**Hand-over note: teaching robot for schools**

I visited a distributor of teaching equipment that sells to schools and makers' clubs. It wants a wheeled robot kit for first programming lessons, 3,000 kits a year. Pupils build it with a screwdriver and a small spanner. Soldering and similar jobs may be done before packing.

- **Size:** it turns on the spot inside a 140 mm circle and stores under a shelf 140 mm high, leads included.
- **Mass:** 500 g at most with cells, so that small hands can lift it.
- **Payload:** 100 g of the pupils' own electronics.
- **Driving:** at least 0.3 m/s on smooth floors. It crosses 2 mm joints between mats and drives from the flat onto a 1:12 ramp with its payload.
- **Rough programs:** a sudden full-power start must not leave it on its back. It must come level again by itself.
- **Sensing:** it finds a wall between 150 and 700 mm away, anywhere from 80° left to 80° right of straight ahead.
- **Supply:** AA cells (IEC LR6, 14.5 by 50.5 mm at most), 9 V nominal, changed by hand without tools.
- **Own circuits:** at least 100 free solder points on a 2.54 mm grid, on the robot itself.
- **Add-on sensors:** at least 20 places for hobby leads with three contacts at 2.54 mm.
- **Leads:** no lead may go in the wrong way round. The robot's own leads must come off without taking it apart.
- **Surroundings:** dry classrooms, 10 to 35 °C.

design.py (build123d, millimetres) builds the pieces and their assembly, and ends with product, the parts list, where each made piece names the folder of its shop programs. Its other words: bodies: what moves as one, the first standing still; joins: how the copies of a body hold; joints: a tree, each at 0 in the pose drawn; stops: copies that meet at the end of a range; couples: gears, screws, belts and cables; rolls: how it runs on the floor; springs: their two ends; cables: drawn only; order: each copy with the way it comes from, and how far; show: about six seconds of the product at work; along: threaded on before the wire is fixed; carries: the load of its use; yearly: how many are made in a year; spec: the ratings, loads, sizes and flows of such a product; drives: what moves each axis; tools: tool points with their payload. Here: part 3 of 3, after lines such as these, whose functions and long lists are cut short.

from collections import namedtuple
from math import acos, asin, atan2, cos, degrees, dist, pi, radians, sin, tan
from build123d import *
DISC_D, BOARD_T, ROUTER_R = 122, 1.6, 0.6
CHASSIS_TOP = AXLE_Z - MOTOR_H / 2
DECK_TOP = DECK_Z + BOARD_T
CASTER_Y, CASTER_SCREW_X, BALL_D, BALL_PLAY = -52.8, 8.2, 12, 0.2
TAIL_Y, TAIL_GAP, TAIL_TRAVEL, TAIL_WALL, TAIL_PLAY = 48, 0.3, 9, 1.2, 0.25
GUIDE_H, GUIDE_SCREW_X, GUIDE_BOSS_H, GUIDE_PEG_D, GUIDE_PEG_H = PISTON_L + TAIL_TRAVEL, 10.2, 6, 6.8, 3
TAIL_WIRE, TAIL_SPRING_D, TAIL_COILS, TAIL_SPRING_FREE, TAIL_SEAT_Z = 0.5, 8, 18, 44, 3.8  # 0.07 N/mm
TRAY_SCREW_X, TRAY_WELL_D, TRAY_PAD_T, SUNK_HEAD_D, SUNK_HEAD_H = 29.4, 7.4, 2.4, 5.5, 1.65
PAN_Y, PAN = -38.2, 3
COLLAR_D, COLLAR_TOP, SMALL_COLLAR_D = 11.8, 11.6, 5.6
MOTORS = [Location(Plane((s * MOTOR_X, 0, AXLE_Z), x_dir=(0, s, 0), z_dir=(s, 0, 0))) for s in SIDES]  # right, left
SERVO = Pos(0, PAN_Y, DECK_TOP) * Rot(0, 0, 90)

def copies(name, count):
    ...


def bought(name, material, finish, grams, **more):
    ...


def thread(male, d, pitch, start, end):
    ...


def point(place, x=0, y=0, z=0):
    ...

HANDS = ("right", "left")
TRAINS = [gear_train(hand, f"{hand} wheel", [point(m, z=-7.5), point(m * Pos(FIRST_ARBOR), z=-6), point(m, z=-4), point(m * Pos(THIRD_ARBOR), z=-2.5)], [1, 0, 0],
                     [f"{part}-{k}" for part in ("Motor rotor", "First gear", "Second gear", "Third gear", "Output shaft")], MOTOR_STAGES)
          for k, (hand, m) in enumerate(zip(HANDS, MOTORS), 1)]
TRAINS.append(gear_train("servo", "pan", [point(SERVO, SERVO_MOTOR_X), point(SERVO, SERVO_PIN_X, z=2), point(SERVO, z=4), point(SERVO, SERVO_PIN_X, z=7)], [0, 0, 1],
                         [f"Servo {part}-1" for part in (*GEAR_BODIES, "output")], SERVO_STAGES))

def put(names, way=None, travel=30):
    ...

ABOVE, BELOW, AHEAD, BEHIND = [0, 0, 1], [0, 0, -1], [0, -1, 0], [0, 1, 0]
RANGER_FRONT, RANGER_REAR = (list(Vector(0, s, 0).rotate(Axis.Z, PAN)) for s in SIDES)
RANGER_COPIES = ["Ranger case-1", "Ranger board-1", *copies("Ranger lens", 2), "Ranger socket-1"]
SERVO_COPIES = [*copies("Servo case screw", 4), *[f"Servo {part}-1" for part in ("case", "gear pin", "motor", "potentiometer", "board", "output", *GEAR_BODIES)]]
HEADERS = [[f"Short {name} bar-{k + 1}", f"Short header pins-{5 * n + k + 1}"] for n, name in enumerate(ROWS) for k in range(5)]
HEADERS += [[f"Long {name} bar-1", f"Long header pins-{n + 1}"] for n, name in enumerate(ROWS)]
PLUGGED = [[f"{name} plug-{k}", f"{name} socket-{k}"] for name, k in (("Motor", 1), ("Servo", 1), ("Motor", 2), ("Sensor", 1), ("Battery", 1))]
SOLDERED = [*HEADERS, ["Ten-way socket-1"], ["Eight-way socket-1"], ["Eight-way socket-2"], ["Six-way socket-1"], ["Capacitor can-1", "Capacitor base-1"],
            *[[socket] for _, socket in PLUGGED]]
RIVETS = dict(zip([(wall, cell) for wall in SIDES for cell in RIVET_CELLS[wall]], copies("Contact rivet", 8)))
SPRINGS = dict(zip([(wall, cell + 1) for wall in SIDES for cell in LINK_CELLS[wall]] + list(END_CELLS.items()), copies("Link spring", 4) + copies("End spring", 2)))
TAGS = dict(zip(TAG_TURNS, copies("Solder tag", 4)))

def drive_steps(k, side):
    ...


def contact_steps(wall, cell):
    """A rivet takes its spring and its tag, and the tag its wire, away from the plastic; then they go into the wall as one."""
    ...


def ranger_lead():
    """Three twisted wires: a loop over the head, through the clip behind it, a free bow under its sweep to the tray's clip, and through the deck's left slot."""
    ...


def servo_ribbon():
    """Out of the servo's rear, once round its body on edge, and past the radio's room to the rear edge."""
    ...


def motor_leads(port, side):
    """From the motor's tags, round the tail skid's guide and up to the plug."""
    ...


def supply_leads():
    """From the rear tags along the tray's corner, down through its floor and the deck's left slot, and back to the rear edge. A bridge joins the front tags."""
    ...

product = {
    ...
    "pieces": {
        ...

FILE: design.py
        "Caster screw": {"bought": "TAPPING 2.2x6.5"},
        "Guide screw": {"bought": "TAPPING 2.2x6.5"},
        "Horn screw": bought("washer-head tapping screw 2 x 4, cross recess", "steel", "nickel", 0.2, threads=[thread(True, 2, -0.6, 0, -4)]),
        "Tray screw": bought("countersunk screw ISO 7046 M3 x 8, cross recess", "steel", "nickel", 0.45, threads=[thread(True, 3, 0.5, -SUNK_HEAD_H, -8)]),
    },
    "bodies": {
        "frame": ["Chassis-1"],
        **{f"{hand} wheel": [f"Output shaft-{k}", f"Hub-{k}", f"Tyre-{k}"] for k, hand in enumerate(HANDS, 1)},
        "caster ball": ["Caster ball-1"],
        "tail skid": ["Tail skid-1"],
        "head": ["Servo output-1", "Servo horn-1", "Spline screw-1", "Sensor bracket-1", *copies("Horn screw", 2), *RANGER_COPIES, "Ranger plug-1",
                 *copies("Ranger screw", 2), *copies("Ranger nut", 2), "Lead clip-1"],
        **{name: body for bodies, _, _ in TRAINS for name, body in bodies.items()},
    },
    "joins": [
        *[[f"Hub-{k}", f"Output shaft-{k}", "press"] for k in (1, 2)],  # the flat carries the torque; the chassis's window keeps the wheel captive
        *[[f"Tyre-{k}", f"Hub-{k}", "press"] for k in (1, 2)],  # stretched on by 2 %, and keyed between the lugs
        *[[part[-1], "Controller-1", "solder"] for part in SOLDERED],
        *[[pins, bar, "press"] for bar, pins in HEADERS],
        *[[copy, "Cell tray-1", "stake"] for copy in copies("Contact rivet", 8)],  # the hollow end is rolled over
        *[[RIVETS[contact], spring, "stake"] for contact, spring in SPRINGS.items()],
        *[[tag, RIVETS[contact], "solder"] for contact, tag in TAGS.items()],
        *[[f"Bracket nut-{k + 1}", f"Motor bracket-{k // 2 + 1}", "press"] for k in range(4)],
        *[[plug, socket, "press"] for plug, socket in [["Ranger plug-1", "Ranger socket-1"], *PLUGGED]],  # held by their spring contacts and friction latches
    ],
    "joints": [
        *[{"name": f"{hand} wheel", "type": "hinge", "on": "frame", "moves": f"{hand} wheel", "at": point(m), "axis": [1, 0, 0]} for hand, m in zip(HANDS, MOTORS)],
        {"name": "pan", "type": "hinge", "on": "frame", "moves": "head", "at": point(SERVO, z=COLLAR_TOP), "axis": [0, 0, 1], "range": [-90 - PAN, 90 - PAN]},
        # The ball rolls without end every way
        {"name": "caster", "type": "ball", "on": "frame", "moves": "caster ball", "at": [0, CASTER_Y, BALL_D / 2], "axis": [1, 0, 0], "range": [-180, 180]},
        {"name": "tail", "type": "slide", "on": "frame", "moves": "tail skid", "at": [0, TAIL_Y, CHASSIS_TOP], "axis": ABOVE, "range": [0, TAIL_TRAVEL]},
        *[joint for _, joints, _ in TRAINS for joint in joints],
    ],
    "stops": [{"joint": "tail", "at": 0, "between": ["Tail skid-1", "Chassis-1"]}, {"joint": "tail", "at": TAIL_TRAVEL, "between": ["Tail skid-1", "Tail guide-1"]}],
    "springs": [{"copy": "Tail spring-1", "from": ["tail skid", [0, TAIL_Y, TAIL_SEAT_Z]], "to": ["frame", [0, TAIL_Y, CHASSIS_TOP + GUIDE_H]]}],
    "couples": [couple for _, _, couples in TRAINS for couple in couples],
    "drives": [  # peak is the stall torque as sold; rated is an estimate, a quarter to a third of it
        *[{"joint": f"{hand} wheel", "by": [f"Motor can-{k}", f"Motor rotor-{k}"], "rated": 0.018, "peak": 0.071, "speed": 1560} for k, hand in enumerate(HANDS, 1)],
        {"joint": "pan", "by": ["Servo motor-1", "Servo rotor-1"], "rated": 0.05, "peak": 0.16, "speed": 500},
    ],
    "rolls": {"along": AHEAD, "wheels": [["right wheel", "Tyre-1"], ["left wheel", "Tyre-2"], ["caster.turn", "Caster ball-1"]]},
    "tools": [{"on": "Deck-1", "at": [0, 0, DECK_TOP], "payload_kg": 0.1}],  # the user's own circuits, an estimate; they spread over the deck
    "carries": [{"on": ["Cell tray-1"], "newtons": 1.4}],  # six alkaline cells
    # Rails: VM, 1.3 A peak, from six cells by the supply leads, the battery socket, a resettable fuse that holds 1.1 A and two transistors,
    #   one against reversed cells and one that the power switch works. Cells, springs and these make 1.7 ohm: with both wheels and the servo
    #   stalled VM is 6.8 V on new cells, 5.7 V at 1.25 V a cell, and 5 V at 1.1 V, where the converter sheds the servo.
    #   VSERVO 4.9 V, 2 A (load 0.7 A), from the step-down converter on VM.
    #   +5V, 0.4 A (load 0.15 A), for logic and ranger alone: from VM by a diode, a reservoir and a low-dropout regulator, 4.5 V or more down to
    #   1.1 V a cell; or from USB by a fuse and a diode, with VM dead. +3V3 0.1 A from it for the radio socket.
    #   A TVS array at the USB socket clamps its supply and its data pair.
    # Wheel motors, 0.36 A stalled: L298P bridges A and B (2 A each; both stalled on new cells they get 5.8 V), motor leads, PH sockets.
    #   Resistors hold the bridges off until the program enables them. The processor, an ATmega2560, drives them from pins outside the header rows.
    # Servo, 0.7 A stalled: VSERVO and pin D9, by its ribbon. Ranger, 30 mA: +5V and input A3, by the twisted lead.
    # There are no brakes, encoders or fans; the power switch cuts wheels and servo, and USB keeps the processor alive. All wires are 26 AWG, 2.2 A.
    # Leads are soldered to the holder's and the motors' tags, and hot glue takes the strain there; neither is drawn
    "cables": [*ranger_lead(), *servo_ribbon(), *motor_leads("right motor", -1), *motor_leads("left motor", 1), *supply_leads()],
    "order": [
        put(["Chassis-1"]),
        {"group": "caster", "steps": [put(["Caster cup-1"]), put(["Caster ball-1"], ABOVE, 16), put(["Caster seat-1"], ABOVE, 6)]},
        put(["@caster"], BELOW, 10),
        put(copies("Caster screw", 2), ABOVE, 10),
        put(["Front weight-1"], ABOVE, 15),
        put(copies("Weight screw", 2), BELOW, 30),
        put(copies("Weight nut", 2), ABOVE, 10),
        *drive_steps(1, -1),
        *drive_steps(2, 1),
        put(copies("Bracket washer", 4), BELOW, 6),
        put(copies("Bracket screw", 4), BELOW, 12),
        put(copies("Lower standoff", 4), ABOVE, 10),
        put(copies("Standoff washer", 4), BELOW, 8),
        put(copies("Standoff nut", 4), BELOW, 8),
        put(["Tail skid-1"], ABOVE, 20),
        put(["Tail spring-1"], ABOVE, 30),
        put(["Tail guide-1"], ABOVE, 30),
        put(copies("Guide screw", 2), BELOW, 10),
        {"group": "controller", "steps": [put(["Controller-1"]), *[put(part, ABOVE, 15) for part in SOLDERED]]},
        put(["@controller"], ABOVE, 15),
        put(["Controller screw-1"], ABOVE, 15),
        put(copies("Upper standoff", 3), ABOVE, 15),
        {"group": "holder", "steps": [put(["Cell tray-1"]), *[step for contact in RIVETS for step in contact_steps(*contact)]]},
        {"group": "upper deck", "steps": [
            put(["Deck-1"]),
            put(SERVO_COPIES, ABOVE, 18),
            put(copies("Servo screw", 2), BELOW, 18),
            put(copies("Servo nut", 2), ABOVE, 12),
            put(["@holder"], ABOVE, 16),  # the battery plug goes through the left slot first, while its whole width is open
            put(copies("Tray screw", 2), ABOVE, 22),
            put(copies("Tray washer", 2), BELOW, 8),
            put(copies("Tray nut", 2), BELOW, 8)]},
        put(["@upper deck"], ABOVE, 20),
        put(copies("Deck screw", 3), ABOVE, 20),
        put(["Servo horn-1"], ABOVE, 8),
        put(["Spline screw-1"], ABOVE, 8),
        put(["Sensor bracket-1"], ABOVE, 8),
        put(copies("Horn screw", 2), ABOVE, 20),
        put(RANGER_COPIES, RANGER_FRONT, 18),
        put(copies("Ranger screw", 2), RANGER_FRONT, 16),
        put(["Lead clip-1"], RANGER_REAR, 8),
        put(copies("Ranger nut", 2), RANGER_REAR, 6),
        put(["Ranger plug-1"], ABOVE, 10),
        put([plug for plug, _ in PLUGGED], BEHIND, 12),
    ],
    "show": [
        {"move": {"roll": 140}, "seconds": 1.6},
        {"move": {"pan": 80}, "seconds": 0.8},
        {"move": {"pan": -85}, "seconds": 1.4},
        {"move": {"pan": 0}, "seconds": 0.7},
        {"move": {"roll": 0}, "seconds": 1.6},
    ],
    "spec": {"size": [DISC_D, DISC_D, None], "grams": 343, "volts": 9},
}
